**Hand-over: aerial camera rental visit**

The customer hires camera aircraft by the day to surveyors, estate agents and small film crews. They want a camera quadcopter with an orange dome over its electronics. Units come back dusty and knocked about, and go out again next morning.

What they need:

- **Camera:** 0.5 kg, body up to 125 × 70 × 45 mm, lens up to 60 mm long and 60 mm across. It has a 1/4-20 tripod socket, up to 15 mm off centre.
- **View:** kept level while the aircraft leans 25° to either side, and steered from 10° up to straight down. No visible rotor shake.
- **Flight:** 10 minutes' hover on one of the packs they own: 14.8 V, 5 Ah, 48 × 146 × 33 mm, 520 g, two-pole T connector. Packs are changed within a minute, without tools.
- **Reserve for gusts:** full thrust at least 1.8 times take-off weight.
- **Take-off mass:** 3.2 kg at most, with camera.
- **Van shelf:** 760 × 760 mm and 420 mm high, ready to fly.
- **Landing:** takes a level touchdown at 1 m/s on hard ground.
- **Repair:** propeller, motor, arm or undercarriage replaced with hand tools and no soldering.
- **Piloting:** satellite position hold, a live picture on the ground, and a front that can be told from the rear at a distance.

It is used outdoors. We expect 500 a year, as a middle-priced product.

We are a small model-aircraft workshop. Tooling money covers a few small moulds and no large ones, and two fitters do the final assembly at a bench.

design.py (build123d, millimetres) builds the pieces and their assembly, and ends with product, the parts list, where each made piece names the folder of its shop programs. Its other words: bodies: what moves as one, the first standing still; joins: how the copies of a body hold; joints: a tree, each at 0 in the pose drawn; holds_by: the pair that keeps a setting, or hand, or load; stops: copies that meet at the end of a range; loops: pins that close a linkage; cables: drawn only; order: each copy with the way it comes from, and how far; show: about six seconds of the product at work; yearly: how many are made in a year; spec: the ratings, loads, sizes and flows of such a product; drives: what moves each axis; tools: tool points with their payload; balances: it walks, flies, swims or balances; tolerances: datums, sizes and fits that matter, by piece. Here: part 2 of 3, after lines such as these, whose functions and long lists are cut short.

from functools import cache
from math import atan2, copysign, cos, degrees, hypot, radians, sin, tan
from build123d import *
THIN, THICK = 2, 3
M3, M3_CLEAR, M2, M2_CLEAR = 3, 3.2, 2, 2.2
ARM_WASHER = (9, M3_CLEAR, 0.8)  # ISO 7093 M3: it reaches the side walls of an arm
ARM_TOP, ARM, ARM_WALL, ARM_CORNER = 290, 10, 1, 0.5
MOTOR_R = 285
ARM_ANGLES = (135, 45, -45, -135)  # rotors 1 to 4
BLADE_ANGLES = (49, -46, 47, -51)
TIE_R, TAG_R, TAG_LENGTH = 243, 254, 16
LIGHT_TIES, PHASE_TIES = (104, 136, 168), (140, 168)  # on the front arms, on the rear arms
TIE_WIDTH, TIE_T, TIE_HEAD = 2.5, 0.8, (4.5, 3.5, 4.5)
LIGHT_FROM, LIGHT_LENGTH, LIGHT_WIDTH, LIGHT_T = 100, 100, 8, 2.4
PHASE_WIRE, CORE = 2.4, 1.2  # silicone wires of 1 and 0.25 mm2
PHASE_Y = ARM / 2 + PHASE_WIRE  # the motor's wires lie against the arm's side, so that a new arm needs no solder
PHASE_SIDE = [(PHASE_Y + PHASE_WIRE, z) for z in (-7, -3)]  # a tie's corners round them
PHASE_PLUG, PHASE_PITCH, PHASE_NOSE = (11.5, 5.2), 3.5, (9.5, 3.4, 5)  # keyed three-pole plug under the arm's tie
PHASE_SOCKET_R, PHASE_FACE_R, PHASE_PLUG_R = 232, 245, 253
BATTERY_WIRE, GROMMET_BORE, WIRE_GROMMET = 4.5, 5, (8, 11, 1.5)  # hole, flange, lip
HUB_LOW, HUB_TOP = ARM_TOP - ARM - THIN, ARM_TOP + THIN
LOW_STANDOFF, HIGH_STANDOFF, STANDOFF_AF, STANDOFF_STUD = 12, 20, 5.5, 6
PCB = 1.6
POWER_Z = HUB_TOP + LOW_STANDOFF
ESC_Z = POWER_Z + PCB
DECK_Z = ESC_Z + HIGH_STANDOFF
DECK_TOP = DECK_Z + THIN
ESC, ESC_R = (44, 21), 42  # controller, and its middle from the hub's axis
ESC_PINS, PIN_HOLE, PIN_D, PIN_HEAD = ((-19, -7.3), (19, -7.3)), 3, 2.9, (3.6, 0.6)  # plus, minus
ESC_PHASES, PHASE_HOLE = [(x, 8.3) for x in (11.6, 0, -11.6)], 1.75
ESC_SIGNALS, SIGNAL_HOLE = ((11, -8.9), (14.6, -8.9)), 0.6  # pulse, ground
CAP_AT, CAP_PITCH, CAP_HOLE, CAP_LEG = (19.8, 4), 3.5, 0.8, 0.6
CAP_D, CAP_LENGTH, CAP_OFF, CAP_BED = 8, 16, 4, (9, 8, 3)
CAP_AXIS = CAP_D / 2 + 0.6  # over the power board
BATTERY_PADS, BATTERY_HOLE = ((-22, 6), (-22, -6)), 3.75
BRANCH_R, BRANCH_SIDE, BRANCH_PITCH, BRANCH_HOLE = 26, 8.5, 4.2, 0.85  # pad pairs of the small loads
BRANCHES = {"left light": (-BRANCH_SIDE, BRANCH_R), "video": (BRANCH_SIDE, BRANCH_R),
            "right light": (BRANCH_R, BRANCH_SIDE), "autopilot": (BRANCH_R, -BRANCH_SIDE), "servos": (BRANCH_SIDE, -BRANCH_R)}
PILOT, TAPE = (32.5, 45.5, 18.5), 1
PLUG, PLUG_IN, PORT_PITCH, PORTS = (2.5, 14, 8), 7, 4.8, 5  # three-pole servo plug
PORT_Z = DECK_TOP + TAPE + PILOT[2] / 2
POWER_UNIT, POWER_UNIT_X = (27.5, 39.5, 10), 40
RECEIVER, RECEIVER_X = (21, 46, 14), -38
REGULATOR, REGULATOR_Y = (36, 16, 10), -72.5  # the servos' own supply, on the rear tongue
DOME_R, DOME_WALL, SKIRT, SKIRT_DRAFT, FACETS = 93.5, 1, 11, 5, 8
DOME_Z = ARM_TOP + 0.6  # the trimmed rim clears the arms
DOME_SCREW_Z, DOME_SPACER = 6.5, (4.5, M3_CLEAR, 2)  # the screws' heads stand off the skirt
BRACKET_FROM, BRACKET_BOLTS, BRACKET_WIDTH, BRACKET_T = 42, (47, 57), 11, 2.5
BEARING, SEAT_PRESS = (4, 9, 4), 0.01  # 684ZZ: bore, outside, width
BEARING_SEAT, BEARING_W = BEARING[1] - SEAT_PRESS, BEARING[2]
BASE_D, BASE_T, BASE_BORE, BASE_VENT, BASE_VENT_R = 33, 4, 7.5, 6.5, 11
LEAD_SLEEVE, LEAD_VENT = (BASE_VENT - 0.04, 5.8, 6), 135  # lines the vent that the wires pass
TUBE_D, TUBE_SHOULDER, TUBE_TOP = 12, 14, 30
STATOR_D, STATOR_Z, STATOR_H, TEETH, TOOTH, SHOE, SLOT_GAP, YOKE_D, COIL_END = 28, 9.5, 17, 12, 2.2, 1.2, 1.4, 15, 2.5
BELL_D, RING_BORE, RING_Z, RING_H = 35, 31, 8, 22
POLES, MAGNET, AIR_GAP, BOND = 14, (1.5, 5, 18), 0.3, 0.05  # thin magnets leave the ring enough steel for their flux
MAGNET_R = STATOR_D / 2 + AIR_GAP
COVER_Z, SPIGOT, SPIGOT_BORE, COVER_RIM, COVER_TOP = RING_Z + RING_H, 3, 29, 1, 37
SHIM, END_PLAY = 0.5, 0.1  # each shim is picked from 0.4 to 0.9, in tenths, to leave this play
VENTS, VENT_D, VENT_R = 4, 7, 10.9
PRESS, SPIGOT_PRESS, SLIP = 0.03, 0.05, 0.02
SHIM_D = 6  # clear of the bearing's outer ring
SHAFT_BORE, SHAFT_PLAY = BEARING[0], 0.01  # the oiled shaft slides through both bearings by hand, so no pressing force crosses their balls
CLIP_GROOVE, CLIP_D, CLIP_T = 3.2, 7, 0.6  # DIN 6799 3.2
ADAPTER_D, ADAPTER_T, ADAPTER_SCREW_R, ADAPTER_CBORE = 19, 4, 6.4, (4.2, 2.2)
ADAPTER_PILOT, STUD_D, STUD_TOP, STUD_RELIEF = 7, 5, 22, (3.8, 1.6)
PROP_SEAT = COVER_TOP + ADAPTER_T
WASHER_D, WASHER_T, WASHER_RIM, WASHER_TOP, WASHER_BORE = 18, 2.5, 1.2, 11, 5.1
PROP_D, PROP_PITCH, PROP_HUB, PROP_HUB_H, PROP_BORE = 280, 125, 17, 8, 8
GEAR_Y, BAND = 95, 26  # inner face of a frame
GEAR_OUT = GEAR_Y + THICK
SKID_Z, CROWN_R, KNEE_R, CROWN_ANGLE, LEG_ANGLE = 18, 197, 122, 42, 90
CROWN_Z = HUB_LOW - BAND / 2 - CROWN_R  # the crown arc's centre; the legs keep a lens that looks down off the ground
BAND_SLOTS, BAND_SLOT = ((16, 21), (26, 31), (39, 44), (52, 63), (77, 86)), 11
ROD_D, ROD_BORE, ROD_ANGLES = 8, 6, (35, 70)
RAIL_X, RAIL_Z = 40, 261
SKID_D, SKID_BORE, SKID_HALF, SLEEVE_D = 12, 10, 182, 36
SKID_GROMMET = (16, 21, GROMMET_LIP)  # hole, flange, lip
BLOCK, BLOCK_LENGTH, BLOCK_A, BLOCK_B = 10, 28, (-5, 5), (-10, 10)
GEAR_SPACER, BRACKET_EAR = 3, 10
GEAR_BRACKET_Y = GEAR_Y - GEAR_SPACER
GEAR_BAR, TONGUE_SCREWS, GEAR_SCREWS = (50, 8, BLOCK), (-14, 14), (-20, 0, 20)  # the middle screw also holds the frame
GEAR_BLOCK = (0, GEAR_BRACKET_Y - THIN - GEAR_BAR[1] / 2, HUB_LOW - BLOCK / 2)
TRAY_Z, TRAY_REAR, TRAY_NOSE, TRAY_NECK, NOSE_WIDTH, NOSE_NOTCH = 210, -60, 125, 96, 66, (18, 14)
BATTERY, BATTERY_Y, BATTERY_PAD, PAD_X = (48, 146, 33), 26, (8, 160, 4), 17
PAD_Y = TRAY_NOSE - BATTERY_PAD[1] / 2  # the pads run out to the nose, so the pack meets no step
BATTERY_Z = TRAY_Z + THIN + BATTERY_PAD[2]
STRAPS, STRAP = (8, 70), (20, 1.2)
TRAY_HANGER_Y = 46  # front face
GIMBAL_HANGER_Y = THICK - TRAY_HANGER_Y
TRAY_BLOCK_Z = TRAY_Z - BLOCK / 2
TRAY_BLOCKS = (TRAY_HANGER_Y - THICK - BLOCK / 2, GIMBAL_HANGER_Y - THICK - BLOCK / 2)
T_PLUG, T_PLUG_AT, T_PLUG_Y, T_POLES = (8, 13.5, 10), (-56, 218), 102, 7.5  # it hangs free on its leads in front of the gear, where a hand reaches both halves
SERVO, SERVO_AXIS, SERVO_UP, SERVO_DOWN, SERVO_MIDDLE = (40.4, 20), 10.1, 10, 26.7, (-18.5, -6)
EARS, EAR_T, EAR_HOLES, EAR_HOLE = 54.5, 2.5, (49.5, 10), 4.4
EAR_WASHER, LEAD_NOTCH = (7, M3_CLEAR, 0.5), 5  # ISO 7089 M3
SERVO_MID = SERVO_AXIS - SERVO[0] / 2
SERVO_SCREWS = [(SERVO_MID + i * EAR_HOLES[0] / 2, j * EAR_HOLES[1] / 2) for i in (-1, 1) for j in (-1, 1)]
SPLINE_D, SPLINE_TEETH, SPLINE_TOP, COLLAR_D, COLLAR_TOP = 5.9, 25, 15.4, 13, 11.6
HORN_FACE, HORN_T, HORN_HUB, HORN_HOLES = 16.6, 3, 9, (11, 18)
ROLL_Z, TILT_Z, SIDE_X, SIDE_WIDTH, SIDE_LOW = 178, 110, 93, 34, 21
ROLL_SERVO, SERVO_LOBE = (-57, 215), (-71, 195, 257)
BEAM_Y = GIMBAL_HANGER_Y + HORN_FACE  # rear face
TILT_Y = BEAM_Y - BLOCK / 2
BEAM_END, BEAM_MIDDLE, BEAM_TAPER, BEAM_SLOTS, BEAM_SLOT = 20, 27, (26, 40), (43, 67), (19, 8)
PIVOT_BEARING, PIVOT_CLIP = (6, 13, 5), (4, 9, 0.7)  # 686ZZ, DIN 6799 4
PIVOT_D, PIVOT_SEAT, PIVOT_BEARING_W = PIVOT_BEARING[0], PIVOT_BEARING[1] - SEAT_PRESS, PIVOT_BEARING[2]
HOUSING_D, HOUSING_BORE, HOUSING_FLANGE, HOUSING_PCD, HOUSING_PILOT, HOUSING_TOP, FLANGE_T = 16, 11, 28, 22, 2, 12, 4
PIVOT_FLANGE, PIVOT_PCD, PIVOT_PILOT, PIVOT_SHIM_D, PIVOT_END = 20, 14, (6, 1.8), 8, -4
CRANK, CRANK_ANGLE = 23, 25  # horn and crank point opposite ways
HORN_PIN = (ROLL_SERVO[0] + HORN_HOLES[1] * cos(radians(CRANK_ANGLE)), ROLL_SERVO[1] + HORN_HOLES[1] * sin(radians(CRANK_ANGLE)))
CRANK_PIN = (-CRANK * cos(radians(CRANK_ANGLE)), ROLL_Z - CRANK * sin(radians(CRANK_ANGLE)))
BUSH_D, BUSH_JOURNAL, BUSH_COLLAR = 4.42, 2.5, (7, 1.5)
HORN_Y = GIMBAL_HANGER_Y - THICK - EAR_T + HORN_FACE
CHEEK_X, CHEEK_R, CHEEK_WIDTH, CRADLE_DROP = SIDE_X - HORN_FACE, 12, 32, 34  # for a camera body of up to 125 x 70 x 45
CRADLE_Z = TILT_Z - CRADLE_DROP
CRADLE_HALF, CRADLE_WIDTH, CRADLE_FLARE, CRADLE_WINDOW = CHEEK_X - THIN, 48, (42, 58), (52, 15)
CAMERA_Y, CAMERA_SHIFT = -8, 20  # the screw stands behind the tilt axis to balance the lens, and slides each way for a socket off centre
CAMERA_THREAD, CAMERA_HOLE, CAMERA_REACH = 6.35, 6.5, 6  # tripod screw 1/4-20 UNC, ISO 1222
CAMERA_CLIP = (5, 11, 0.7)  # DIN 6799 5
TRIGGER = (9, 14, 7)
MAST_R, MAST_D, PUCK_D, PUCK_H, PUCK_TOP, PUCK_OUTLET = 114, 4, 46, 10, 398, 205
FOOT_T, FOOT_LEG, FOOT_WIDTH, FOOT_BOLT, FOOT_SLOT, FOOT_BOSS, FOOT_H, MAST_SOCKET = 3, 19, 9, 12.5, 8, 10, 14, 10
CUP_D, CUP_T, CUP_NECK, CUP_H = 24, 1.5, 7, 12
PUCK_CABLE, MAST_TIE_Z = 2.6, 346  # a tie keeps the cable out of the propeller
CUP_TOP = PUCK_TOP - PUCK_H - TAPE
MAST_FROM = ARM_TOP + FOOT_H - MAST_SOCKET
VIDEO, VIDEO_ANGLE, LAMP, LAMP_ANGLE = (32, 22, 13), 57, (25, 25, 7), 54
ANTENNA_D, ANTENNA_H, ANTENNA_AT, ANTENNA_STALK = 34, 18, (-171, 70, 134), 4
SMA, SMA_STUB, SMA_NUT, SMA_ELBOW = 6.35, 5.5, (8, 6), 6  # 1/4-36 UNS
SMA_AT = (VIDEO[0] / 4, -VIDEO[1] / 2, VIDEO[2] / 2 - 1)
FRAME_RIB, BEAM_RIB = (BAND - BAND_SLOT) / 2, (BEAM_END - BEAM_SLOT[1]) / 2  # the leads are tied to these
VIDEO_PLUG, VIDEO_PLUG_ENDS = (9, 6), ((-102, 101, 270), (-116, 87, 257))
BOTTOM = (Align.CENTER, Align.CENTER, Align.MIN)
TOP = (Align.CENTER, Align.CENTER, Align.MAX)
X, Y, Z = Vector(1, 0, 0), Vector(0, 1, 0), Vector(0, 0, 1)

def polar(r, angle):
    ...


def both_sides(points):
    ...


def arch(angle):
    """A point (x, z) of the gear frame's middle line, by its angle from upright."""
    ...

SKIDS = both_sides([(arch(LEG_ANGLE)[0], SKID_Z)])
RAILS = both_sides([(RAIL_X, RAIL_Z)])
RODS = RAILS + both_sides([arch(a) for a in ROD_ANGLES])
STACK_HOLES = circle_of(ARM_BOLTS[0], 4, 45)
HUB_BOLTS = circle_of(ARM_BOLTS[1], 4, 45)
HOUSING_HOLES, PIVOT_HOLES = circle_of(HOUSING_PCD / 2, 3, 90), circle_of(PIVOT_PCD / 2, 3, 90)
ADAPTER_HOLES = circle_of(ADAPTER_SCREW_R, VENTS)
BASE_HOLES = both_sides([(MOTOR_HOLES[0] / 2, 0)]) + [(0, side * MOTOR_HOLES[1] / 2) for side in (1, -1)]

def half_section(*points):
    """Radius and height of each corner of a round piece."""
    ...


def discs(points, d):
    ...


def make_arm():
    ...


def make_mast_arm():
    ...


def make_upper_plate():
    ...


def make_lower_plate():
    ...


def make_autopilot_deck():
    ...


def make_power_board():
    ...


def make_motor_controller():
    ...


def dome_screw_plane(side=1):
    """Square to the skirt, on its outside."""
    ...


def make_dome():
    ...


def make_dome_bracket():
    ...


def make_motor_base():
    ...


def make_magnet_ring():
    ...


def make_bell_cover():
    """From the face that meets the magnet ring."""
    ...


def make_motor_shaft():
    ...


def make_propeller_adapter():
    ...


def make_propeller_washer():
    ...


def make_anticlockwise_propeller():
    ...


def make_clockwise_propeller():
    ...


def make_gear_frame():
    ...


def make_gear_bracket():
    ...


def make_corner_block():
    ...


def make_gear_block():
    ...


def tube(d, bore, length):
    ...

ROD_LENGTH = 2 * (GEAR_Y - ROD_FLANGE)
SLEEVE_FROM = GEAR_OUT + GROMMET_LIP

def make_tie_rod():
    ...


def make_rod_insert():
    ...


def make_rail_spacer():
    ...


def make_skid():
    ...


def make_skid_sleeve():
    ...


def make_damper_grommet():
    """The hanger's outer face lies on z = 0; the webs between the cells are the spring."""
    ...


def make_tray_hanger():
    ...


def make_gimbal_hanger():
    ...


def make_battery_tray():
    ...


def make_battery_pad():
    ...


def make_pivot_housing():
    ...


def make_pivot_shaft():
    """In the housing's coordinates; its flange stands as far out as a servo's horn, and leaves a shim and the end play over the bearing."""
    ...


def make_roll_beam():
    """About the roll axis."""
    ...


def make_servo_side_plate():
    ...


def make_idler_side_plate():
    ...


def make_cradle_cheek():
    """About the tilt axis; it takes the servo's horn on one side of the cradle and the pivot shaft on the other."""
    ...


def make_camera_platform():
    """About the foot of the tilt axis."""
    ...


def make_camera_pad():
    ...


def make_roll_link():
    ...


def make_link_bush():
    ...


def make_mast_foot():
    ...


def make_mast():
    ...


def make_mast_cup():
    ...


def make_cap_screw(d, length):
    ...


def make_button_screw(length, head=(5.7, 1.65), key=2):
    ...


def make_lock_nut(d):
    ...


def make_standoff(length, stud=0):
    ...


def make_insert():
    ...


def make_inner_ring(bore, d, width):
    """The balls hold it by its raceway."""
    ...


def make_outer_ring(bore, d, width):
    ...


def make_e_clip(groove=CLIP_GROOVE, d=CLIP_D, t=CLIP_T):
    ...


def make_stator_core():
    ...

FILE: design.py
def make_stator_windings():
    inner, outer = YOKE_D / 2 + 0.2, STATOR_D / 2 - SHOE - 0.2
    with BuildPart() as windings:
        revolve(half_section((inner, -COIL_END), (outer, -COIL_END), (outer, STATOR_H + COIL_END - 1), (outer - 1, STATOR_H + COIL_END),
                             (inner + 1, STATOR_H + COIL_END), (inner, STATOR_H + COIL_END - 1)), Axis.Z)
        with BuildSketch():
            with PolarLocations(inner, TEETH):
                Rectangle(2 * outer - inner, TOOTH)
        extrude(amount=STATOR_H, mode=Mode.SUBTRACT)
        with BuildSketch(Plane.XY.offset(-1)):  # between the coils
            with PolarLocations(outer, TEETH, 180 / TEETH):
                Rectangle(outer, 0.6)
        extrude(amount=STATOR_H + 2 * COIL_END, mode=Mode.SUBTRACT)
    return windings.part


def make_box(size, corner=0, edge=0):
    with BuildPart() as box:
        Box(*size, align=BOTTOM)
        if corner:
            fillet(box.edges().filter_by(Axis.Z), corner)
        if edge:
            fillet(box.edges().group_by(Axis.Z)[-1], edge)
    return box.part


def make_capacitor():
    """Laid flat beyond the controller's end; its legs go down through z = 0."""
    axis = CAP_AXIS - PCB
    with BuildPart() as capacitor:
        with Locations(Location((CAP_OFF, 0, axis), (0, 90, 0))):
            Cylinder(CAP_D / 2, CAP_LENGTH, align=BOTTOM)
        fillet(capacitor.edges().filter_by(GeomType.CIRCLE), 0.6)
        for y in (CAP_PITCH / 2, -CAP_PITCH / 2):
            with BuildLine() as bent:
                FilletPolyline((0, y, -PCB - 1), (0, y, axis), (CAP_OFF + 1, y, axis), radius=1)
            with BuildSketch(Plane((0, y, -PCB - 1))):
                Circle(CAP_LEG / 2)
            sweep(path=bent.line)
    return capacitor.part


def make_capacitor_bed():
    """A bead of sealant that bonds the can to the power board."""
    with BuildPart() as bed:
        Box(*CAP_BED, align=BOTTOM)
        with Locations(Location((0, 0, CAP_AXIS), (0, 90, 0))):
            Cylinder(CAP_D / 2, CAP_LENGTH, mode=Mode.SUBTRACT)
    return bed.part


def make_solder_pin():
    """Its head stops on the controller."""
    with BuildPart() as pin:
        Cylinder(PIN_HEAD[0] / 2, PIN_HEAD[1], align=BOTTOM)
        Cylinder(PIN_D / 2, 2 * PCB + 1, align=TOP)
    return pin.part


PORT_X = [(k - (PORTS - 1) / 2) * PORT_PITCH for k in range(PORTS)]


def make_autopilot():
    with BuildPart() as pilot:
        add(make_box(PILOT, 3, 2))
        with Locations(*[(x, side * PILOT[1] / 2, PILOT[2] / 2) for x in PORT_X for side in (1, -1)]):
            Box(PLUG[0] - PRESS, 2 * PLUG_IN, PLUG[2] - PRESS, mode=Mode.SUBTRACT)
    return pilot.part


REGULATOR_PORTS = (PORT_PITCH / 2, -PORT_PITCH / 2)


def make_servo_regulator():
    """The servos plug into its left end; its supply and pulse leads leave the right."""
    with BuildPart() as regulator:
        add(make_box(REGULATOR, 2, 0.5))
        with Locations(*[(-REGULATOR[0] / 2, y, REGULATOR[2] / 2) for y in REGULATOR_PORTS]):
            Box(2 * PLUG_IN, PLUG[0] - PRESS, PLUG[2] - PRESS, mode=Mode.SUBTRACT)
    return regulator.part


def make_phase_plug(male):
    """From the mating face; two cut corners key the nose."""
    (w, h), key = [size / 2 + PRESS / 2 * male for size in PHASE_NOSE[:2]], 1.2
    with BuildPart() as plug:
        add(make_box((*PHASE_PLUG, PHASE_PLUG_R - PHASE_FACE_R if male else PHASE_FACE_R - PHASE_SOCKET_R), 1))
        with BuildSketch():
            Polygon((-w, -h), (w, -h), (w, h - key), (w - key, h), (key - w, h), (-w, h - key), align=None)
        extrude(amount=-PHASE_NOSE[2] if male else PHASE_NOSE[2], mode=Mode.ADD if male else Mode.SUBTRACT)
    return plug.part


def make_grommet(bore, panel, hole, flange, lip):
    """The panel's outer face lies on z = 0."""
    with BuildPart() as grommet:
        with Locations((0, 0, lip / 2), (0, 0, -panel - lip / 2)):
            Cylinder(flange / 2, lip)
        fillet(grommet.edges(), 0.4 * lip)
        Cylinder(hole / 2, panel, align=TOP)
        Hole(bore / 2)
        fillet(grommet.edges().filter_by(GeomType.CIRCLE).filter_by(lambda rim: abs(rim.radius - bore / 2) < 0.01), 0.2 * lip)
    return grommet.part


def make_skid_plug():
    stem = SKID_BORE / 2 + 0.2
    with BuildPart() as plug:
        revolve(half_section((0, -SKID_BORE), (stem - 1, -SKID_BORE), (stem, 1 - SKID_BORE), (stem, 0),
                             (SKID_D / 2 + 1, 0), (SKID_D / 2 + 1, 1), (SKID_D / 2 - 1, 2.5), (0, 2.5)), Axis.Z)
    return plug.part


def make_band(inside, width, t, head=None):
    """A strap or tie drawn round the outline inside, which lies across x."""
    with BuildPart() as band:
        with BuildSketch(Plane.YZ):
            Polygon(*inside, align=None)
            offset(amount=t)
            if head:
                with Locations(head):
                    Rectangle(*TIE_HEAD[:2])
            Polygon(*inside, align=None, mode=Mode.SUBTRACT)
        extrude(amount=width / 2, both=True)
    return band.part


def make_wire_tie():
    """Round the arm and the socket under it."""
    h, w, low = ARM / 2, PHASE_PLUG[0] / 2, -ARM - PHASE_PLUG[1]
    return make_band([(h, 0), (-h, 0), (-w, -ARM), (-w, low), (w, low), (w, -ARM)], TIE_WIDTH, TIE_T, (0, low - TIE_HEAD[1] / 2))


def make_light_tie():
    """Round a front arm, its light strip and leads, and its motor's wires."""
    h, out, low = ARM / 2, -ARM / 2 - 2 * CORE - 0.3, -ARM - LIGHT_T
    return make_band([(h, 0), (-h, 0), (out, -1.5), (out, -4.5), (-h, -ARM), (-LIGHT_WIDTH / 2, low), (LIGHT_WIDTH / 2, low), *PHASE_SIDE],
                     TIE_WIDTH, TIE_T, (0, TIE_HEAD[1] / 2))


def make_phase_tie():
    """Round a rear arm and its motor's wires."""
    h = ARM / 2
    return make_band([(h, 0), (-h, 0), (-h, -ARM), (h, -ARM), *PHASE_SIDE], TIE_WIDTH, TIE_T, (0, TIE_HEAD[1] / 2))


def make_rib_tie(rib):
    """Round the rib of a thick plate and the lead that lies on its face; y points out of that face."""
    h, out, flat = rib / 2, CORE + 0.2, 1.5 * CORE
    return make_band([(0, h), (-THICK, h), (-THICK, -h), (0, -h), (out, -flat), (out, flat)], TIE_WIDTH, TIE_T, (out + TIE_HEAD[0] / 2, 0))


def make_rail_tie():
    """Round a rail and the lead that lies on it; y points out of the rail's skin."""
    step, out, flat = 30, CORE + 0.2, 1.5 * CORE
    rail = [(u - ROD_D / 2, v) for u, v in (polar(ROD_D / 2 / cos(radians(step / 2)), a) for a in range(45, 316, step))]
    return make_band(rail + [(out, -flat), (out, flat)], TIE_WIDTH, TIE_T, (out + TIE_HEAD[0] / 2, 0))


def make_mast_tie():
    """Round the mast and the puck's cable, which lies toward +y."""
    step, beside = 30, (MAST_D + PUCK_CABLE) / 2
    mast = [polar(MAST_D / 2 / cos(radians(step / 2)), a) for a in range(90 - step // 2, 270 + step, step)]
    wire = [(beside + u, v) for u, v in (polar(PUCK_CABLE / 2 + 0.1, a) for a in range(-60, 61, step))]
    return make_band(mast + wire, TIE_WIDTH, TIE_T, (-MAST_D / 2 - TIE_HEAD[0] / 2 - 0.1, 0))


def make_battery_strap():
    h, top = BATTERY[0] / 2, BATTERY_Z + BATTERY[2] - TRAY_Z
    return make_band([(h, 0), (h, top), (-h, top), (-h, 0)], *STRAP)


def make_tag():
    with BuildPart() as tag:
        with BuildSketch(Plane.YZ):
            with Locations((0, -ARM / 2)):
                RectangleRounded(ARM + 0.4, ARM + 0.4, ARM_CORNER + 0.2)
                RectangleRounded(ARM, ARM, ARM_CORNER, mode=Mode.SUBTRACT)
            with Locations((0, -ARM)):
                Rectangle(2 * ARM, 2, mode=Mode.SUBTRACT)
        extrude(amount=TAG_LENGTH / 2, both=True)
    return tag.part


def make_battery():
    with BuildPart() as pack:
        Box(*BATTERY, align=BOTTOM)
        fillet(pack.edges(), 2)
    return pack.part


def t_blades(t):
    with BuildSketch() as blades:
        with Locations((0, T_POLES / 2)):
            Rectangle(4, t)
        with Locations((0, -T_POLES / 2 + 0.5)):
            Rectangle(t, 4)
    return blades.sketch


def make_t_plug(male):
    with BuildPart() as plug:
        add(make_box(T_PLUG, 1.1))
        extrude(t_blades(1.2 + PRESS * male), 7, -Z if male else Z, mode=Mode.ADD if male else Mode.SUBTRACT)
    return plug.part


def servo_outline():
    with BuildSketch() as outline:
        with Locations((SERVO_MID, 0)):
            RectangleRounded(*SERVO, 1)
    return outline.sketch


def spline(play=0):
    with BuildSketch() as teeth:
        Polygon(*[polar(SPLINE_D / 2 + play - 0.3 * (k % 2), 180 * k / SPLINE_TEETH) for k in range(2 * SPLINE_TEETH)], align=None)
    return teeth.sketch


def make_servo_case():
    with BuildPart() as case:
        extrude(Pos(0, 0, SERVO_MIDDLE[1]) * servo_outline(), SERVO_UP - SERVO_MIDDLE[1])
        with BuildSketch():
            with Locations((SERVO_MID, 0)):
                RectangleRounded(EARS, SERVO[1], 1.6)
            add(discs(SERVO_SCREWS, EAR_HOLE), mode=Mode.SUBTRACT)
        extrude(amount=EAR_T)
        Cylinder(COLLAR_D / 2, COLLAR_TOP, align=BOTTOM)
        with Locations((0, 0, COLLAR_TOP)):
            Hole(SPLINE_D / 2 + BOND, 2)
    return case.part


def make_servo_slice(low, high):
    with BuildPart() as case:
        extrude(Pos(0, 0, low) * servo_outline(), high - low)
    return case.part


def make_servo_output():
    with BuildPart() as output:
        with Locations((0, 0, COLLAR_TOP)):
            Cylinder(SPLINE_D / 2, 2, align=TOP)
        extrude(Pos(0, 0, COLLAR_TOP) * spline(), SPLINE_TOP - COLLAR_TOP, Z)
        with Locations((0, 0, SPLINE_TOP)):
            Hole(M3 / 2, 5.4)
    return output.part


def make_servo_horn():
    with BuildPart() as horn:
        with Locations((0, 0, HORN_FACE)):
            Cylinder(HORN_HUB / 2, HORN_FACE - COLLAR_TOP - 0.5, align=TOP)
        with BuildSketch(Plane.XY.offset(HORN_FACE)):
            with Locations((HORN_HOLES[1] / 2, 0)):
                SlotCenterToCenter(HORN_HOLES[1], HORN_HUB - 2)
            add(discs([(r, 0) for r in HORN_HOLES], M3), mode=Mode.SUBTRACT)
        extrude(amount=-HORN_T)
        extrude(Pos(0, 0, COLLAR_TOP) * spline(0.02), SPLINE_TOP - COLLAR_TOP, Z, mode=Mode.SUBTRACT)
        Hole(M3_CLEAR / 2)
    return horn.part


def make_camera_screw():
    r, neck, clip = CAMERA_THREAD / 2, CAMERA_CLIP[0] / 2, THICK + CAMERA_CLIP[2] + BOND
    with BuildPart() as screw:
        revolve(half_section((0, -4), (7.5, -4), (8, -3.5), (8, 0), (r, 0), (r, THICK), (neck, THICK), (neck, clip), (r, clip),
                             (r, THICK + CAMERA_REACH - 0.5), (neck, THICK + CAMERA_REACH), (0, THICK + CAMERA_REACH)), Axis.Z)
        with Locations((0, 0, -4)):
            Box(20, 1.6, 3, mode=Mode.SUBTRACT)  # coin slot
    return screw.part


def make_puck():
    with BuildPart() as puck:
        Cylinder(PUCK_D / 2, PUCK_H, align=BOTTOM)
        fillet(puck.edges().group_by(Axis.Z)[-1], 4)
        with Locations(Location((PUCK_D / 2 - 2, 0, 3), (0, 90, 0))):  # cable outlet
            Cylinder(2.6, 7)
    return puck.part


def make_video_transmitter():
    with BuildPart() as unit:
        add(make_box(VIDEO, 2))
        with Locations((0, 0, VIDEO[2])):
            with GridLocations(4, 1, 7, 1):  # cooling ribs
                Box(1.6, VIDEO[1], 4, mode=Mode.SUBTRACT)
        with Locations(Location(SMA_AT, (90, 0, 0))):
            Cylinder(SMA / 2, SMA_STUB, align=BOTTOM)
    return unit.part


def on_knee(angle, side):
    """On the inner face of the front gear frame: x runs down the arch, z points to the rear."""
    x, z = arch(angle)
    return Location(Plane((side * x, GEAR_Y, z), (side * cos(radians(angle)), 0, -sin(radians(angle))), -Y))


def on_unit(place, *point):
    return (place * Pos(*point)).position


VIDEO_AT, LAMP_AT = on_knee(VIDEO_ANGLE, -1), on_knee(LAMP_ANGLE, 1)
SOCKET = Plane(on_unit(VIDEO_AT, *SMA_AT) - Vector(ANTENNA_AT), Plane(VIDEO_AT).x_dir, -Plane(VIDEO_AT).y_dir)  # from the antenna's cap


def make_antenna():
    """From the top of its cap; the stalk bends round the tie rod to the angled plug on the transmitter."""
    elbow = SOCKET.offset(1 + SMA_NUT[1])
    root = elbow.origin + elbow.z_dir * SMA_ELBOW / 2
    with BuildPart() as antenna:
        Cylinder(ANTENNA_D / 2, ANTENNA_H, align=TOP)
        fillet(antenna.edges().group_by(Axis.Z)[-1], 7)
        fillet(antenna.edges().group_by(Axis.Z)[0], 4)
        with BuildLine() as stalk:
            Spline(root, (-9, 8, 30), (0, 0, -1), tangents=(SOCKET.x_dir, -Z))
        with BuildSketch(Plane(root, z_dir=SOCKET.x_dir)):
            Circle(ANTENNA_STALK / 2)
        sweep(path=stalk.line)
        with Locations(elbow):
            Box(SMA_ELBOW, SMA_ELBOW, SMA_ELBOW, align=BOTTOM)
        with BuildSketch(elbow):
            RegularPolygon(SMA_NUT[0] / 2, 6, major_radius=False)
        extrude(amount=-SMA_NUT[1])
        with Locations(SOCKET):
            Cylinder(SMA / 2, SMA_STUB, align=BOTTOM, mode=Mode.SUBTRACT)
    return antenna.part


# ======== Places

def at(origin, z_dir=Z, x_dir=None):
    return Location(Plane(origin=origin, x_dir=x_dir, z_dir=z_dir))


def upright(y, x=0, z=0):
    """A plate across the aircraft, with its front face at y."""
    return at((x, y, z), -Y, X)


def sideways(x):
    """A plate along the aircraft, about the tilt axis, with its left face at x."""
    return at((x, TILT_Y, TILT_Z), X, Y)


DOWN = Rot(180, 0, 0)
ARMS = [Rot(0, 0, a) * Pos(0, 0, ARM_TOP) for a in ARM_ANGLES]
PHASE_Z = -ARM - PHASE_PLUG[1] / 2
MOTORS = [arm * Pos(MOTOR_R, 0, 0) for arm in ARMS]
ROTORS = [motor * Rot(0, 0, blade - a) for motor, blade, a in zip(MOTORS, BLADE_ANGLES, ARM_ANGLES)]
ESCS = [Rot(0, 0, a - 45) * Pos(0, ESC_R, ESC_Z) for a in ARM_ANGLES]
CANS = [place * Pos(side * CAP_AT[0], CAP_AT[1], PCB) * Rot(0, 0, 90 - 90 * side) for place in ESCS for side in (-1, 1)]
REGULATOR_AT = Pos(0, REGULATOR_Y, HUB_LOW + THIN)
ENDS = [Rot(0, 0, 0), Rot(0, 0, 180)]
PIVOTS = [at((0, GIMBAL_HANGER_Y, ROLL_Z), Y, -X), at((SIDE_X, TILT_Y, TILT_Z), -X, -Y)]
SERVOS = [at((ROLL_SERVO[0], HORN_Y - HORN_FACE, ROLL_SERVO[1]), Y, -Z), at((-SIDE_X, TILT_Y, TILT_Z), X, -Z)]
HORNS = [SERVOS[0] * Rot(0, 0, -90 - CRANK_ANGLE), SERVOS[1]]
YOKE_BLOCKS = [at((side * (SIDE_X - BLOCK / 2), TILT_Y, ROLL_Z), Y, Z) for side in (-1, 1)]
CRADLE_BLOCKS = [at((side * (CRADLE_HALF - BLOCK / 2), TILT_Y, CRADLE_Z + BLOCK / 2), Z, Y) for side in (-1, 1)]
LINK_Y = (HORN_Y + BEAM_Y) / 2
BUSHES = [at((HORN_PIN[0], HORN_Y, HORN_PIN[1]), Y), at((CRANK_PIN[0], BEAM_Y, CRANK_PIN[1]), -Y)]
BUSH_LENGTH = BUSH_COLLAR[1] + BUSH_JOURNAL
MAST_AT = ARMS[2] * Pos(MAST_R, 0, 0)
PUCK_AT = Pos(MAST_AT.position.X, MAST_AT.position.Y, PUCK_TOP - PUCK_H) * Rot(0, 0, PUCK_OUTLET)
MAST_TIE = at((MAST_AT.position.X, MAST_AT.position.Y, MAST_TIE_Z), X, Z)
DOME_SCREWS = [Pos(0, 0, DOME_Z) * dome_screw_plane(side).location for side in (1, -1)]
PLATFORM_AT = Pos(0, TILT_Y, CRADLE_Z - THICK)
TRIGGER_AT = Pos(CRADLE_HALF - BLOCK / 2, TILT_Y + TRIGGER[1] / 2, CRADLE_Z + BLOCK)
CAMERA_AT = PLATFORM_AT * Pos(0, CAMERA_Y, 0)
VIDEO_PLUG_WAY = Vector(VIDEO_PLUG_ENDS[1]) - Vector(VIDEO_PLUG_ENDS[0])
FRAME_TIES = [Pos(0, y, CROWN_Z) * Rot(0, side * sum(slot) / 2, 0) * Pos(0, 0, CROWN_R + (BAND - FRAME_RIB) / 2) * face
              for side, slot, y, face in ((-1, BAND_SLOTS[0], GEAR_OUT, ENDS[0]), (1, BAND_SLOTS[1], GEAR_Y, ENDS[1]))]
BEAM_TIES = [Pos(side * BEAM_SLOTS[0], BEAM_Y + THICK, ROLL_Z + up * (BEAM_END - BEAM_RIB) / 2) for side, up in ((1, 1), (1, -1), (-1, 1))]  # video, trigger, tilt servo
RAIL_TIES = [at((x, y, RAIL_Z - ROD_D / 2), -X, Y) for x, y in ((RAIL_X, 4), (-RAIL_X, -22))]  # trigger, tilt servo

if __name__ == "__main__":
    arm, button6, button10, button12 = make_arm(), make_button_screw(6), make_button_screw(10), make_button_screw(12)
    bolt, motor_screw, adapter_screw = make_cap_screw(M3, 20), make_cap_screw(M3, 14), make_cap_screw(M2, 6)
    nut, propeller_nut, arm_washer, clip, pivot_clip = make_lock_nut(M3), make_lock_nut(STUD_D), tube(*ARM_WASHER), make_e_clip(), make_e_clip(*PIVOT_CLIP)
    inner_ring, outer_ring, block = make_inner_ring(*BEARING), make_outer_ring(*BEARING), make_corner_block()
    pivot_inner_ring, pivot_outer_ring = make_inner_ring(*PIVOT_BEARING), make_outer_ring(*PIVOT_BEARING)
    base, core, windings, ring, cover = make_motor_base(), make_stator_core(), make_stator_windings(), make_magnet_ring(), make_bell_cover()
    magnet, shaft, shim = make_box(MAGNET), make_motor_shaft(), tube(SHIM_D, SHAFT_BORE, SHIM)
    adapter, washer = make_propeller_adapter(), make_propeller_washer()
    clockwise, anticlockwise = make_clockwise_propeller(), make_anticlockwise_propeller()
    controller, capacitor, pin = make_motor_controller(), make_capacitor(), make_solder_pin()
    capacitor_bed, phase_plug, phase_socket = make_capacitor_bed(), make_phase_plug(True), make_phase_plug(False)
    gear_block, gear_screw, pivot_shim = make_gear_block(), make_button_screw(16), tube(PIVOT_SHIM_D, PIVOT_D, SHIM)
    beam_tie, rail_tie, lead_sleeve = make_rib_tie(BEAM_RIB), make_rail_tie(), tube(*LEAD_SLEEVE)
    low_standoff, high_standoff, plug = make_standoff(LOW_STANDOFF), make_standoff(HIGH_STANDOFF, STANDOFF_STUD), make_box(PLUG)
    dome_bracket, insert, dome_screw, dome_spacer = make_dome_bracket(), make_insert(), make_button_screw(8), tube(*DOME_SPACER)
    frame, gear_bracket, spacer = make_gear_frame(), make_gear_bracket(), tube(2 * M3, M3_CLEAR, GEAR_SPACER)
    rod, rod_insert, skid, sleeve, skid_plug = make_tie_rod(), make_rod_insert(), make_skid(), make_skid_sleeve(), make_skid_plug()
    skid_grommet, damper, phase_tie = make_grommet(SKID_D, THIN, *SKID_GROMMET), make_damper_grommet(), make_phase_tie()
    wire_grommet, rail_spacer, frame_tie = make_grommet(GROMMET_BORE, THIN, *WIRE_GROMMET), make_rail_spacer(), make_rib_tie(FRAME_RIB)
    battery_pad, strap, housing, pivot = make_battery_pad(), make_battery_strap(), make_pivot_housing(), make_pivot_shaft()
    servo_case, servo_middle, servo_floor = make_servo_case(), make_servo_slice(*SERVO_MIDDLE), make_servo_slice(-SERVO_DOWN, SERVO_MIDDLE[0])
    servo_output, horn, ear_washer, cheek, bush = make_servo_output(), make_servo_horn(), tube(*EAR_WASHER), make_cradle_cheek(), make_link_bush()
    wire_tie, light_tie, tag, light = make_wire_tie(), make_light_tie(), make_tag(), make_box((LIGHT_LENGTH, LIGHT_WIDTH, LIGHT_T))
    bearings = [m * Pos(0, 0, z) for m in MOTORS for z in (0, TUBE_TOP - BEARING_W)]
    pivot_bearings = [p * Pos(0, 0, z) for p in PIVOTS for z in (-HOUSING_PILOT, HOUSING_TOP - PIVOT_BEARING_W)]
    under_arm = Pos(0, 0, -ARM - ARM_WASHER[2])
    bracket_bolts = both_sides([(x, 0) for x in BRACKET_BOLTS])

    assembly = Compound(children=[
        Pos(0, 0, HUB_LOW) * make_lower_plate(),  # Lower centre plate-1
        Pos(0, 0, ARM_TOP) * make_upper_plate(),  # Upper centre plate-1
        *[place * arm for place in ARMS[:2]],  # Front arm
        ARMS[2] * make_mast_arm(),  # Mast arm-1
        ARMS[3] * arm,  # Rear arm-1
        *[Pos(x, y, z) * wire_grommet for z in (HUB_LOW + THIN, HUB_TOP) for x, y in BATTERY_PADS],  # Wire grommet
        *[Pos(x, y, HUB_LOW) * DOWN * bolt for x, y in HUB_BOLTS],  # Arm bolt
        *[Pos(x, y, HUB_TOP) * nut for x, y in HUB_BOLTS],  # Arm nut
        *[Pos(x, y, HUB_LOW) * DOWN * bolt for x, y in STACK_HOLES],  # Stack bolt, thread lock
        *[Pos(x, y, HUB_TOP) * low_standoff for x, y in STACK_HOLES],  # Low standoff
        Pos(0, 0, POWER_Z) * make_power_board(),  # Power board-1
        *[place * controller for place in ESCS],  # Motor controller
        *[place * Pos(x, y, PCB) * pin for place in ESCS for x, y in ESC_PINS],  # Solder pin
        *[place * capacitor for place in CANS],  # Capacitor
        *[place * Pos(CAP_OFF + 1 + CAP_BED[0] / 2, 0, -PCB) * capacitor_bed for place in CANS],  # Capacitor bed
        *[Pos(x, y, ESC_Z) * high_standoff for x, y in STACK_HOLES],  # High standoff
        Pos(0, 0, DECK_Z) * make_autopilot_deck(),  # Autopilot deck-1

        *[Pos(x, y, DECK_TOP) * button6 for x, y in STACK_HOLES],  # Deck screw, thread lock
        Pos(0, 0, DECK_TOP) * make_box((PILOT[0] - 4, PILOT[1] - 4, TAPE)),  # Autopilot tape-1
        Pos(0, 0, DECK_TOP + TAPE) * make_autopilot(),  # Autopilot-1
        *[Pos(x, side * PILOT[1] / 2, PORT_Z - PLUG[2] / 2) * plug for side in (1, -1) for x in PORT_X],  # Signal plug
        Pos(POWER_UNIT_X, 0, DECK_TOP) * make_box(POWER_UNIT, 3, 1.5),  # Autopilot power unit-1
        Pos(RECEIVER_X, 0, DECK_TOP) * make_box(RECEIVER, 2, 1),  # Radio receiver-1
        REGULATOR_AT * make_servo_regulator(),  # Servo regulator-1
        *[REGULATOR_AT * Pos(-REGULATOR[0] / 2, y, (REGULATOR[2] - PLUG[2]) / 2) * Rot(0, 0, 90) * plug for y in REGULATOR_PORTS],  # Signal plug
        *[end * Pos(0, 0, HUB_TOP) * dome_bracket for end in ENDS],  # Dome bracket
        *[Pos(x, y, HUB_TOP + BRACKET_T) * button10 for x, y in bracket_bolts],  # Bracket screw
        *[Pos(x, y, ARM_TOP) * DOWN * nut for x, y in bracket_bolts],  # Bracket nut
        *[place * Pos(0, 0, -DOME_WALL - BOND) * insert for place in DOME_SCREWS],  # Dome insert
        Pos(0, 0, DOME_Z) * make_dome(),  # Dome-1
        *[place * dome_spacer for place in DOME_SCREWS],  # Dome spacer
        *[place * Pos(0, 0, DOME_SPACER[2]) * dome_screw for place in DOME_SCREWS],  # Dome screw, nylon patch

        *[place * base for place in MOTORS],  # Motor base
        *[place * Pos(*polar(BASE_VENT_R, LEAD_VENT)) * lead_sleeve for place in MOTORS],  # Lead sleeve
        *[place * Pos(x, y) * under_arm * arm_washer for place in MOTORS for x, y in BASE_HOLES[:2]],  # Arm washer
        *[place * Pos(x, y) * under_arm * DOWN * motor_screw for place in MOTORS for x, y in BASE_HOLES[:2]],  # Motor screw, thread lock
        *[place * outer_ring for place in bearings],  # Bearing outer ring
        *[place * inner_ring for place in bearings],  # Bearing inner ring
        *[place * Pos(0, 0, STATOR_Z) * core for place in MOTORS],  # Stator core
        *[place * Pos(0, 0, STATOR_Z) * windings for place in MOTORS],  # Stator windings
        *[place * Pos(0, 0, RING_Z) * ring for place in ROTORS],  # Magnet ring
        *[place * Rot(0, 0, 360 * k / POLES) * Pos(MAGNET_R + MAGNET[0] / 2, 0, COVER_Z - SPIGOT - MAGNET[2]) * magnet for place in ROTORS for k in range(POLES)],  # Magnet
        *[place * Pos(0, 0, COVER_Z) * cover for place in ROTORS],  # Bell cover
        *[place * shaft for place in ROTORS],  # Motor shaft
        *[place * Pos(0, 0, TUBE_TOP) * shim for place in ROTORS],  # Shim ring
        *[place * Pos(0, 0, -CLIP_T) * clip for place in MOTORS],  # E-clip
        *[place * Pos(0, 0, COVER_TOP) * adapter for place in ROTORS],  # Propeller adapter
        *[place * Pos(x, y, PROP_SEAT - ADAPTER_CBORE[1]) * adapter_screw for place in ROTORS for x, y in ADAPTER_HOLES],  # Adapter screw, thread lock
        *[place * Pos(0, 0, PROP_SEAT + PROP_HUB_H / 2) * clockwise for place in ROTORS[0::2]],  # Clockwise propeller
        *[place * Pos(0, 0, PROP_SEAT + PROP_HUB_H / 2) * anticlockwise for place in ROTORS[1::2]],  # Anticlockwise propeller
        *[place * Pos(0, 0, PROP_SEAT + PROP_HUB_H) * washer for place in ROTORS],  # Propeller washer
        *[place * Pos(0, 0, PROP_SEAT + PROP_HUB_H + WASHER_T) * propeller_nut for place in ROTORS],  # Propeller nut
        *[place * at((PHASE_FACE_R, 0, PHASE_Z), -X, -Y) * phase_socket for place in ARMS],  # Motor socket
        *[place * at((PHASE_FACE_R, 0, PHASE_Z), X, Y) * phase_plug for place in ARMS],  # Motor plug
        *[place * Pos(TIE_R, 0, 0) * wire_tie for place in ARMS],  # Wire tie
        *[place * Pos(LIGHT_FROM + LIGHT_LENGTH / 2, 0, -ARM) * DOWN * light for place in ARMS[:2]],  # Light strip
        *[place * Pos(r, 0, 0) * light_tie for place in ARMS[:2] for r in LIGHT_TIES],  # Light tie
        *[place * Pos(r, 0, 0) * phase_tie for place in ARMS[2:] for r in PHASE_TIES],  # Phase tie
        *[place * Pos(TAG_R, 0, 0) * tag for place in ARMS[0::2]],  # Rotation tag

        MAST_AT * make_mast_foot(),  # Mast foot-1
        *[MAST_AT * Pos(side * FOOT_BOLT, 0, FOOT_T) * bolt for side in (-1, 1)],  # Mast bolt
        *[MAST_AT * Pos(side * FOOT_BOLT, 0) * under_arm * arm_washer for side in (-1, 1)],  # Arm washer
        *[MAST_AT * Pos(side * FOOT_BOLT, 0) * under_arm * DOWN * nut for side in (-1, 1)],  # Mast nut
        MAST_AT * Pos(0, 0, MAST_FROM - ARM_TOP) * make_mast(),  # Mast-1
        MAST_AT * Pos(0, 0, CUP_TOP - CUP_H - ARM_TOP) * make_mast_cup(),  # Mast cup-1
        MAST_AT * Pos(0, 0, CUP_TOP - ARM_TOP) * tube(CUP_D, 0, TAPE),  # Puck tape-1
        PUCK_AT * make_puck(),  # Satellite puck-1
        MAST_TIE * make_mast_tie(),  # Mast tie-1

        *[end * upright(GEAR_OUT) * frame for end in ENDS],  # Gear frame
        *[end * upright(GEAR_BRACKET_Y) * gear_bracket for end in ENDS],  # Gear bracket
        *[end * Pos(*GEAR_BLOCK) * gear_block for end in ENDS],  # Gear block
        *[end * at((x, GEAR_BRACKET_Y, GEAR_BLOCK[2]), Y) * button10 for end in ENDS for x in GEAR_SCREWS[::2]],  # Gear bracket screw, thread lock
        *[end * upright(GEAR_Y, 0, GEAR_BLOCK[2]) * spacer for end in ENDS],  # Gear spacer
        *[end * at((0, GEAR_OUT, GEAR_BLOCK[2]), Y) * gear_screw for end in ENDS],  # Gear screw, thread lock
        *[end * Pos(x, GEAR_BLOCK[1], HUB_LOW + THIN) * button10 for end in ENDS for x in TONGUE_SCREWS],  # Tongue screw, thread lock
        *[upright(ROD_LENGTH / 2, x, z) * rod for x, z in RODS],  # Tie rod
        *[at((x, side * GEAR_Y, z), -side * Y) * rod_insert for side in (1, -1) for x, z in RODS],  # Rod insert
        *[at((x, side * GEAR_OUT, z), side * Y) * button10 for side in (1, -1) for x, z in RODS],  # Rod screw, thread lock
        *[at((x, side * GEAR_OUT, z), side * Y) * skid_grommet for side in (1, -1) for x, z in SKIDS],  # Skid grommet
        *[upright(SKID_HALF, x, z) * skid for x, z in SKIDS],  # Skid
        *[at((x, side * SLEEVE_FROM, z), side * Y) * sleeve for side in (1, -1) for x, z in SKIDS],  # Skid sleeve
        *[at((x, side * SKID_HALF, z), side * Y) * skid_plug for side in (1, -1) for x, z in SKIDS],  # Skid plug
        VIDEO_AT * make_video_transmitter(),  # Video transmitter-1
        Pos(*ANTENNA_AT) * make_antenna(),  # Video antenna-1
        at(VIDEO_PLUG_ENDS[0], VIDEO_PLUG_WAY, VIDEO_PLUG_WAY.cross(Z)) * make_box((*VIDEO_PLUG, VIDEO_PLUG_WAY.length), 2, 1.5),  # Video power plug-1
        LAMP_AT * make_box(LAMP, 5, 2),  # Status lamp-1
        *[place * frame_tie for place in FRAME_TIES],  # Frame tie

        upright(TRAY_HANGER_Y) * make_tray_hanger(),  # Tray hanger-1
        upright(GIMBAL_HANGER_Y) * make_gimbal_hanger(),  # Gimbal hanger-1
        *[at((x, side * TRAY_HANGER_Y, z), side * Y) * damper for side in (1, -1) for x, z in RAILS],  # Damper grommet
        *[at((x, side * (GEAR_BRACKET_Y - THIN), z), -side * Y) * rail_spacer for side in (1, -1) for x, z in RAILS],  # Rail spacer
        *[place * rail_tie for place in RAIL_TIES],  # Rail tie
        Pos(0, 0, TRAY_Z) * make_battery_tray(),  # Battery tray-1
        *[Pos(0, y, TRAY_BLOCK_Z) * block for y in TRAY_BLOCKS],  # Corner block
        *[at((x, y, TRAY_BLOCK_Z), Y) * button10 for y in (TRAY_HANGER_Y, GIMBAL_HANGER_Y) for x in BLOCK_B],  # Hanger screw, thread lock
        *[Pos(x, y, TRAY_Z + THIN) * button10 for y in TRAY_BLOCKS for x in BLOCK_A],  # Tray screw, thread lock
        *[Pos(x, PAD_Y, TRAY_Z + THIN) * battery_pad for x in (PAD_X, -PAD_X)],  # Battery pad
        Pos(0, BATTERY_Y, BATTERY_Z) * make_battery(),  # Battery-1
        *[Pos(0, y, TRAY_Z) * Rot(0, 0, 90) * strap for y in STRAPS],  # Battery strap
        upright(T_PLUG_Y, *T_PLUG_AT) * make_t_plug(True),  # Battery plug-1
        at((T_PLUG_AT[0], T_PLUG_Y, T_PLUG_AT[1]), Y, -X) * make_t_plug(False),  # Battery socket-1

        *[place * housing for place in PIVOTS],  # Pivot housing
        *[place * pivot_outer_ring for place in pivot_bearings],  # Pivot bearing outer ring
        *[place * pivot_inner_ring for place in pivot_bearings],  # Pivot bearing inner ring
        *[place * pivot for place in PIVOTS],  # Pivot shaft
        *[place * Pos(0, 0, HOUSING_TOP) * pivot_shim for place in PIVOTS],  # Pivot shim
        *[place * Pos(0, 0, -HOUSING_PILOT - PIVOT_CLIP[2]) * pivot_clip for place in PIVOTS],  # Pivot clip
        *[place * Pos(x, y, -t) * DOWN * button6 for place, t in zip(PIVOTS, (THICK, THIN)) for x, y in HOUSING_HOLES],  # Housing screw, thread lock
        *[place * Pos(x, y, HORN_FACE + t) * button6 for place, t in zip(PIVOTS, (THICK, THIN)) for x, y in PIVOT_HOLES],  # Pivot screw, thread lock
        *[place * servo_case for place in SERVOS],  # Servo case
        *[place * servo_middle for place in SERVOS],  # Servo heat sink
        *[place * servo_floor for place in SERVOS],  # Servo floor
        *[place * servo_output for place in HORNS],  # Servo output
        *[place * horn for place in HORNS],  # Servo horn
        *[place * Pos(0, 0, HORN_FACE) * button6 for place in HORNS],  # Horn screw, thread lock
        *[SERVOS[0] * Pos(x, y, EAR_T + THICK) * button12 for x, y in SERVO_SCREWS],  # Servo screw
        *[SERVOS[1] * Pos(x, y, -THIN) * DOWN * button12 for x, y in SERVO_SCREWS],  # Servo screw
        *[place * Pos(x, y, z) * ear_washer for place, z in zip(SERVOS, (-EAR_WASHER[2], EAR_T)) for x, y in SERVO_SCREWS],  # Servo washer
        *[SERVOS[0] * Pos(x, y, -EAR_WASHER[2]) * DOWN * Rot(0, 0, 90) * nut for x, y in SERVO_SCREWS],  # Servo nut
        *[SERVOS[1] * Pos(x, y, EAR_T + EAR_WASHER[2]) * Rot(0, 0, 90) * nut for x, y in SERVO_SCREWS],  # Servo nut
        upright(BEAM_Y + THICK, 0, ROLL_Z) * make_roll_beam(),  # Roll beam-1
        *[place * beam_tie for place in BEAM_TIES],  # Beam tie
        *[place * block for place in YOKE_BLOCKS + CRADLE_BLOCKS],  # Corner block
        *[place * Pos(x, 0, BLOCK / 2 + THICK) * button10 for place in YOKE_BLOCKS for x in BLOCK_A],  # Beam screw, thread lock
        sideways(-SIDE_X - THIN) * make_servo_side_plate(),  # Servo side plate-1
        sideways(SIDE_X) * make_idler_side_plate(),  # Idler side plate-1
        *[at((side * (SIDE_X + THIN), TILT_Y, ROLL_Z + z), side * X) * button10 for side in (-1, 1) for z in BLOCK_B],  # Side screw, thread lock
        at((HORN_PIN[0], LINK_Y + THIN / 2, HORN_PIN[1]), -Y, (CRANK_PIN[0] - HORN_PIN[0], 0, CRANK_PIN[1] - HORN_PIN[1])) * make_roll_link(),  # Roll link-1
        *[place * bush for place in BUSHES],  # Link bush
        BUSHES[0] * Pos(0, 0, BUSH_LENGTH) * make_button_screw(8),  # Horn pin screw, thread lock-1
        BUSHES[1] * Pos(0, 0, BUSH_LENGTH) * button12,  # Crank pin screw-1
        BUSHES[1] * Pos(0, 0, -THICK) * DOWN * nut,  # Crank pin nut-1
        *[sideways(x) * cheek for x in (-CHEEK_X, CRADLE_HALF)],  # Cradle cheek
        *[HORNS[1] * Pos(r, 0, HORN_FACE + THIN) * button6 for r in HORN_HOLES],  # Tilt horn screw, thread lock
        *[at((side * CHEEK_X, TILT_Y + y, CRADLE_Z + BLOCK / 2), side * X) * button10 for side in (-1, 1) for y in BLOCK_B],  # Cheek screw, thread lock
        PLATFORM_AT * make_camera_platform(),  # Camera platform-1
        *[place * Pos(x, 0, -BLOCK / 2 - THICK) * DOWN * button10 for place in CRADLE_BLOCKS for x in BLOCK_A],  # Platform screw, thread lock
        CAMERA_AT * Pos(0, 0, THICK) * make_camera_pad(),  # Camera pad-1
        CAMERA_AT * make_camera_screw(),  # Camera screw-1
        CAMERA_AT * Pos(0, 0, THICK) * make_e_clip(*CAMERA_CLIP),  # Camera screw clip-1
        TRIGGER_AT * make_box(TRIGGER, 1, 1),  # Camera interface-1
    ])


# ======== Product

def copies(name, *numbers):
    return [f"{name}-{n}" for n in numbers]


def run(name, count, index=0):
    """The index-th run of count copies."""
    return copies(name, *range(count * index + 1, count * index + count + 1))


def made(folder, material, finish, threads=None):
    return {"folder": folder, "material": material, "finish": finish, **({"threads": threads} if threads else {})}


def unit(name, material, finish, grams, **more):
    return {"bought": name, "material": material, "finish": finish, "grams": grams, **more}


def tapped(d, start, end, male=False):
    return {"male": male, "d": d, "pitch": {M2: 0.4, M3: 0.5, STUD_D: 0.8, SMA: 0.706}[d], "from": list(start), "to": list(end)}


def fits(datums, *features):
    """A feature's band is the size of a round face, or how far a plane face may lie from its place."""
    return {"general": "ISO 2768-fH", "datums": [list(point) for point in datums],
            "features": [{"at": list(point), "place" if isinstance(band, float) else "size": band} for point, band in features]}


def put(names, way=None, travel=30, **more):
    step = {"put": [names] if isinstance(names, str) else list(names), **more}
    return {**step, "from": list(way), "travel": travel} if way else step


def group(name, *steps):
    return {"group": name, "steps": list(steps)}


def along(place, *direction):
    return on_unit(place, *direction) - place.position


def on_body(body, *point, way=None):
    return {"body": body, "point": Vector(*point), "way": way}


def cable(d, finish, first_way, stations, last_way):
    """Stations are points on the frame, or on_body; where no way is given it runs from one neighbour toward the other."""
    stations = [s if isinstance(s, dict) else on_body("frame", s) for s in stations]
    points = [s["point"] for s in stations]
    ways = [first_way, *[(b - a).normalized() + (c - b).normalized() for a, b, c in zip(points, points[1:], points[2:])], last_way]
    return {"d": d, "finish": finish, "through": [[s["body"], list(s["point"]), list(Vector(s["way"] or w).normalized())] for s, w in zip(stations, ways)]}


def on_yoke(x, y, z, way=None):
    """From the middle of the tilt axis."""
    return on_body("roll yoke", x, TILT_Y + y, TILT_Z + z, way=way)


def on_cradle(x, y, z, way=None):
    return on_body("cradle", x, TILT_Y + y, TILT_Z + z, way=way)


def under_tie(place):
    return on_unit(place, 0, CORE / 2 + 0.1, 0)


def lead(cores, first_way, stations, last_way, side, spread=CORE, ties=()):
    """Cores side by side, by their finishes; at the start they part toward their terminals, and under a tie they lie flat."""
    wires, last = [{"d": CORE, "finish": finish, "through": []} for finish in cores], Vector(first_way).normalized()
    for body, point, way in cable(CORE, None, first_way, stations, last_way)["through"]:
        point, way = Vector(point), Vector(way)
        side = (side - (last + way) * side.dot(way) / (1 + last.dot(way))).normalized()  # round the bend without a twist
        for tie in (tie for tie in ties if point == under_tie(tie)):
            way, side = along(tie, copysign(1, along(tie, 1, 0, 0).dot(way)), 0, 0), along(tie, 0, 0, copysign(1, along(tie, 0, 0, 1).dot(side)))
        for k, wire in enumerate(wires):
            wire["through"].append([body, list(point + side * spread * ((len(cores) - 1) / 2 - k)), list(way)])
        spread, last = CORE, way
    return wires


POWER_PAIR, PULSE_PAIR = ("red plastic", "black plastic"), ("orange plastic", "#5a2c18 plastic")
SERVO_CORES = ("orange plastic", "red plastic", "#5a2c18 plastic")


def trefoil(k, stations):
    """The k-th of three wires that lie together round stations (point, way, across); the outer two lie side by side."""
    pitch = PHASE_WIRE + BOND
    places = []
    for point, way, across in stations:
        way = Vector(way).normalized()
        across = (across - way * across.dot(way)).normalized()
        out, side = pitch * cos(radians(30)) * (0.5 - abs(k - 1)), pitch * (k - 1) / 2
        places.append((Vector(point) + across * side + way.cross(across) * out, way))
    return places


def phase_wires(index, k):
    """From the controller along the arm's side to its socket, and from the plug through the motor's base to the windings."""
    esc, arm = (lambda *p: on_unit(ESCS[index], *p)), (lambda point, way: on_body("frame", on_unit(ARMS[index], *point), way=along(ARMS[index], *way)))
    (x, y), pole, (u, v) = ESC_PHASES[2 - k], (k - 1) * PHASE_PITCH, polar(BASE_VENT_R, LEAD_VENT)
    outside = trefoil(k, [((74, 29, 8), (-1, -1, -4), Vector(5, -2, 6)), ((75, 16, -5), (2, -3, 0), Z), ((96, PHASE_Y, -ARM / 2), (1, 0, 0), Z),
                          ((172, PHASE_Y, -ARM / 2), (1, 0, 0), Z), ((196, 8, -13), (4, -1, -1), Y + Z), ((219, 0, -17), (1, 0, 0), Y)])
    rising = trefoil(k, [((MOTOR_R - 16, 6, -16), (3, 2, 1), Y), ((MOTOR_R + u, v, -3), Z, Y), ((MOTOR_R + u, v, STATOR_Z - COIL_END), Z, Y)])
    return [cable(PHASE_WIRE, "black rubber", Z, [esc(x, y, PCB), esc(x + 6 + 6 * k, y + 13 - 4 * k, PCB + 14), *[arm(*s) for s in outside], arm((PHASE_SOCKET_R, pole, PHASE_Z), X)], None),
            cable(PHASE_WIRE, "black rubber", None, [arm((PHASE_PLUG_R, pole, PHASE_Z), X), *[arm(*s) for s in rising]], None)]


def port(k, side):
    return PORT_X[k], side * (PILOT[1] / 2 + PLUG[1] - PLUG_IN), PORT_Z


def signal_lead(index, k, *between):
    """From a controller's pulse pads, under the deck and round its front edge to the autopilot."""
    x = PORT_X[k]
    pads = on_unit(ESCS[index], (ESC_SIGNALS[0][0] + ESC_SIGNALS[1][0]) / 2, ESC_SIGNALS[0][1], PCB)
    return lead(PULSE_PAIR, Z, [pads, *between, (x, 42, DECK_Z + 1), (x, 38, PORT_Z - 1), port(k, 1)], -Y, along(ESCS[index], -1, 0, 0), ESC_SIGNALS[1][0] - ESC_SIGNALS[0][0])


def light_leads(index, name, reach):
    arm = lambda *p: on_unit(ARMS[index], *p)
    side = -ARM / 2 - CORE - 0.2
    stations = [(*BRANCHES[name], POWER_Z), arm(33, -15, 6), arm(62, -14, 5.5), arm(80, side - 1.5, -1), arm(95, side, -3), arm(140, side, -3), arm(172, side, -3), arm(reach - 15, side, -3),
                arm(reach, side - 0.5, -8), arm(reach + 5, -7.5, -18), arm(reach - 1, -3, -25), arm(LIGHT_FROM + LIGHT_LENGTH - 3, 0, -20), arm(LIGHT_FROM + LIGHT_LENGTH - 5, 0, -ARM - LIGHT_T)]
    return lead(("light grey plastic", "black plastic"), -Z, stations, Z, (X, Y)[index], BRANCH_PITCH)


def battery_wires(pole, finish):
    """From the socket round to the pack's nose, and from the plug between pack and rail up to the power board; they end in the plugs' solder cups."""
    x, z = T_PLUG_AT[0], T_PLUG_AT[1] + pole * T_POLES / 2
    pad_x, pad_y = BATTERY_PADS[pole < 0]
    cup, turn, mouth, rise = 2, 20, T_PLUG_Y + T_PLUG[2], BATTERY_Z + BATTERY[2] / 2 - T_PLUG_AT[1]
    loop = [(x + turn + u, mouth + v, z + rise * k / 4) for k, (u, v) in enumerate(polar(turn, a) for a in range(180, -1, -45))]
    return [cable(BATTERY_WIRE, finish, Y, [(x, mouth - cup, z), *loop[1:], (x + 2 * turn, BATTERY_Y + BATTERY[1] / 2, z + rise)], -Y),
            cable(BATTERY_WIRE, finish, -Y, [(x, T_PLUG_Y - T_PLUG[2] + cup, z), (x + 6, 46, z + 3), (x + 20, pad_y + 14, 242), (pad_x - 5, pad_y + 3, 259),
                                             *[on_body("frame", pad_x, pad_y, level, way=Z) for level in (HUB_LOW - 2, HUB_TOP, POWER_Z)]], Z)]


def regulator_port(k):
    return on_unit(REGULATOR_AT, -REGULATOR[0] / 2 - PLUG[1] + PLUG_IN, REGULATOR_PORTS[k], REGULATOR[2] / 2)


def regulator_outlet(y):
    return on_unit(REGULATOR_AT, REGULATOR[0] / 2, y, REGULATOR[2] / 2)


def round_tilt_axis(x, outlet):
    """From the trigger round the cheek's edge, then under the pivot and up behind it: tilting down slackens it."""
    turn = (x - TRIGGER_AT.position.X - outlet) / 2
    start = on_unit(TRIGGER_AT, outlet, TRIGGER[1] / 2, TRIGGER[2] / 2)
    level = start.Z - TILT_Z
    return [on_body("cradle", start), on_cradle(x - turn, TRIGGER[1] + 2 + turn, level, X), on_cradle(x, TRIGGER[1], level, (0, -3, -1)), on_yoke(x, -24, 4, Z), on_yoke(x, -10, 30)]


def motor_steps(i):
    n = i + 1
    rings = lambda k: [f"Bearing outer ring-{2 * i + k}", f"Bearing inner ring-{2 * i + k}"]
    return [group(f"bell {n}", put(f"Bell cover-{n}"), put(f"Magnet ring-{n}", -Z), put(run("Magnet", POLES, i), -Z), put(f"Propeller adapter-{n}", Z),
                  put(f"Motor shaft-{n}", -Z, 45), put(run("Adapter screw, thread lock", VENTS, i), Z), put(f"Shim ring-{n}", -Z, 40)),
            group(f"motor {n}", put(f"Motor base-{n}"), put(f"Lead sleeve-{n}", -Z), put(rings(1), -Z), put(rings(2), Z), put([f"Stator core-{n}", f"Stator windings-{n}"], Z),
                  put(f"@bell {n}", Z, 45), put(f"E-clip-{n}", along(MOTORS[i], -1, 0, 0), 20)),
            put(f"@motor {n}", Z), put(run("Arm washer", 2, i), -Z), put(run("Motor screw, thread lock", 2, i), -Z),
            put(f"Motor socket-{n}", -Z), put(f"Motor plug-{n}", along(ARMS[i], 1, 0, 0), 8)]


def pivot_group(i):
    way, rings = along(PIVOTS[i], 0, 0, 1), lambda k: [f"Pivot bearing outer ring-{2 * i + k}", f"Pivot bearing inner ring-{2 * i + k}"]
    return group(f"pivot {i + 1}", put(f"Pivot housing-{i + 1}"), put(rings(1), -way), put(rings(2), way), put(f"Pivot shim-{i + 1}", way), put(f"Pivot shaft-{i + 1}", way),
                 put(f"Pivot clip-{i + 1}", along(PIVOTS[i], -1, 0, 0), 20))


def servo_parts(n):
    return [f"Servo {part}-{n}" for part in ("case", "heat sink", "floor", "output")]


LAMINATE, CARBON, ALUMINIUM = "phenolic laminate", "#1a1a1c plastic", "aluminium 6061-T6"
STATOR = "wound brushless motor stator 2817, 12 slots, 770 KV, 14.8 V 20 A, sensorless"
SERVO_NAME = "hobby servo standard 55 g, digital, metal gears, potentiometer, 0.9 N m and 330 deg/s at 5 V, a fifth more at 6 V"
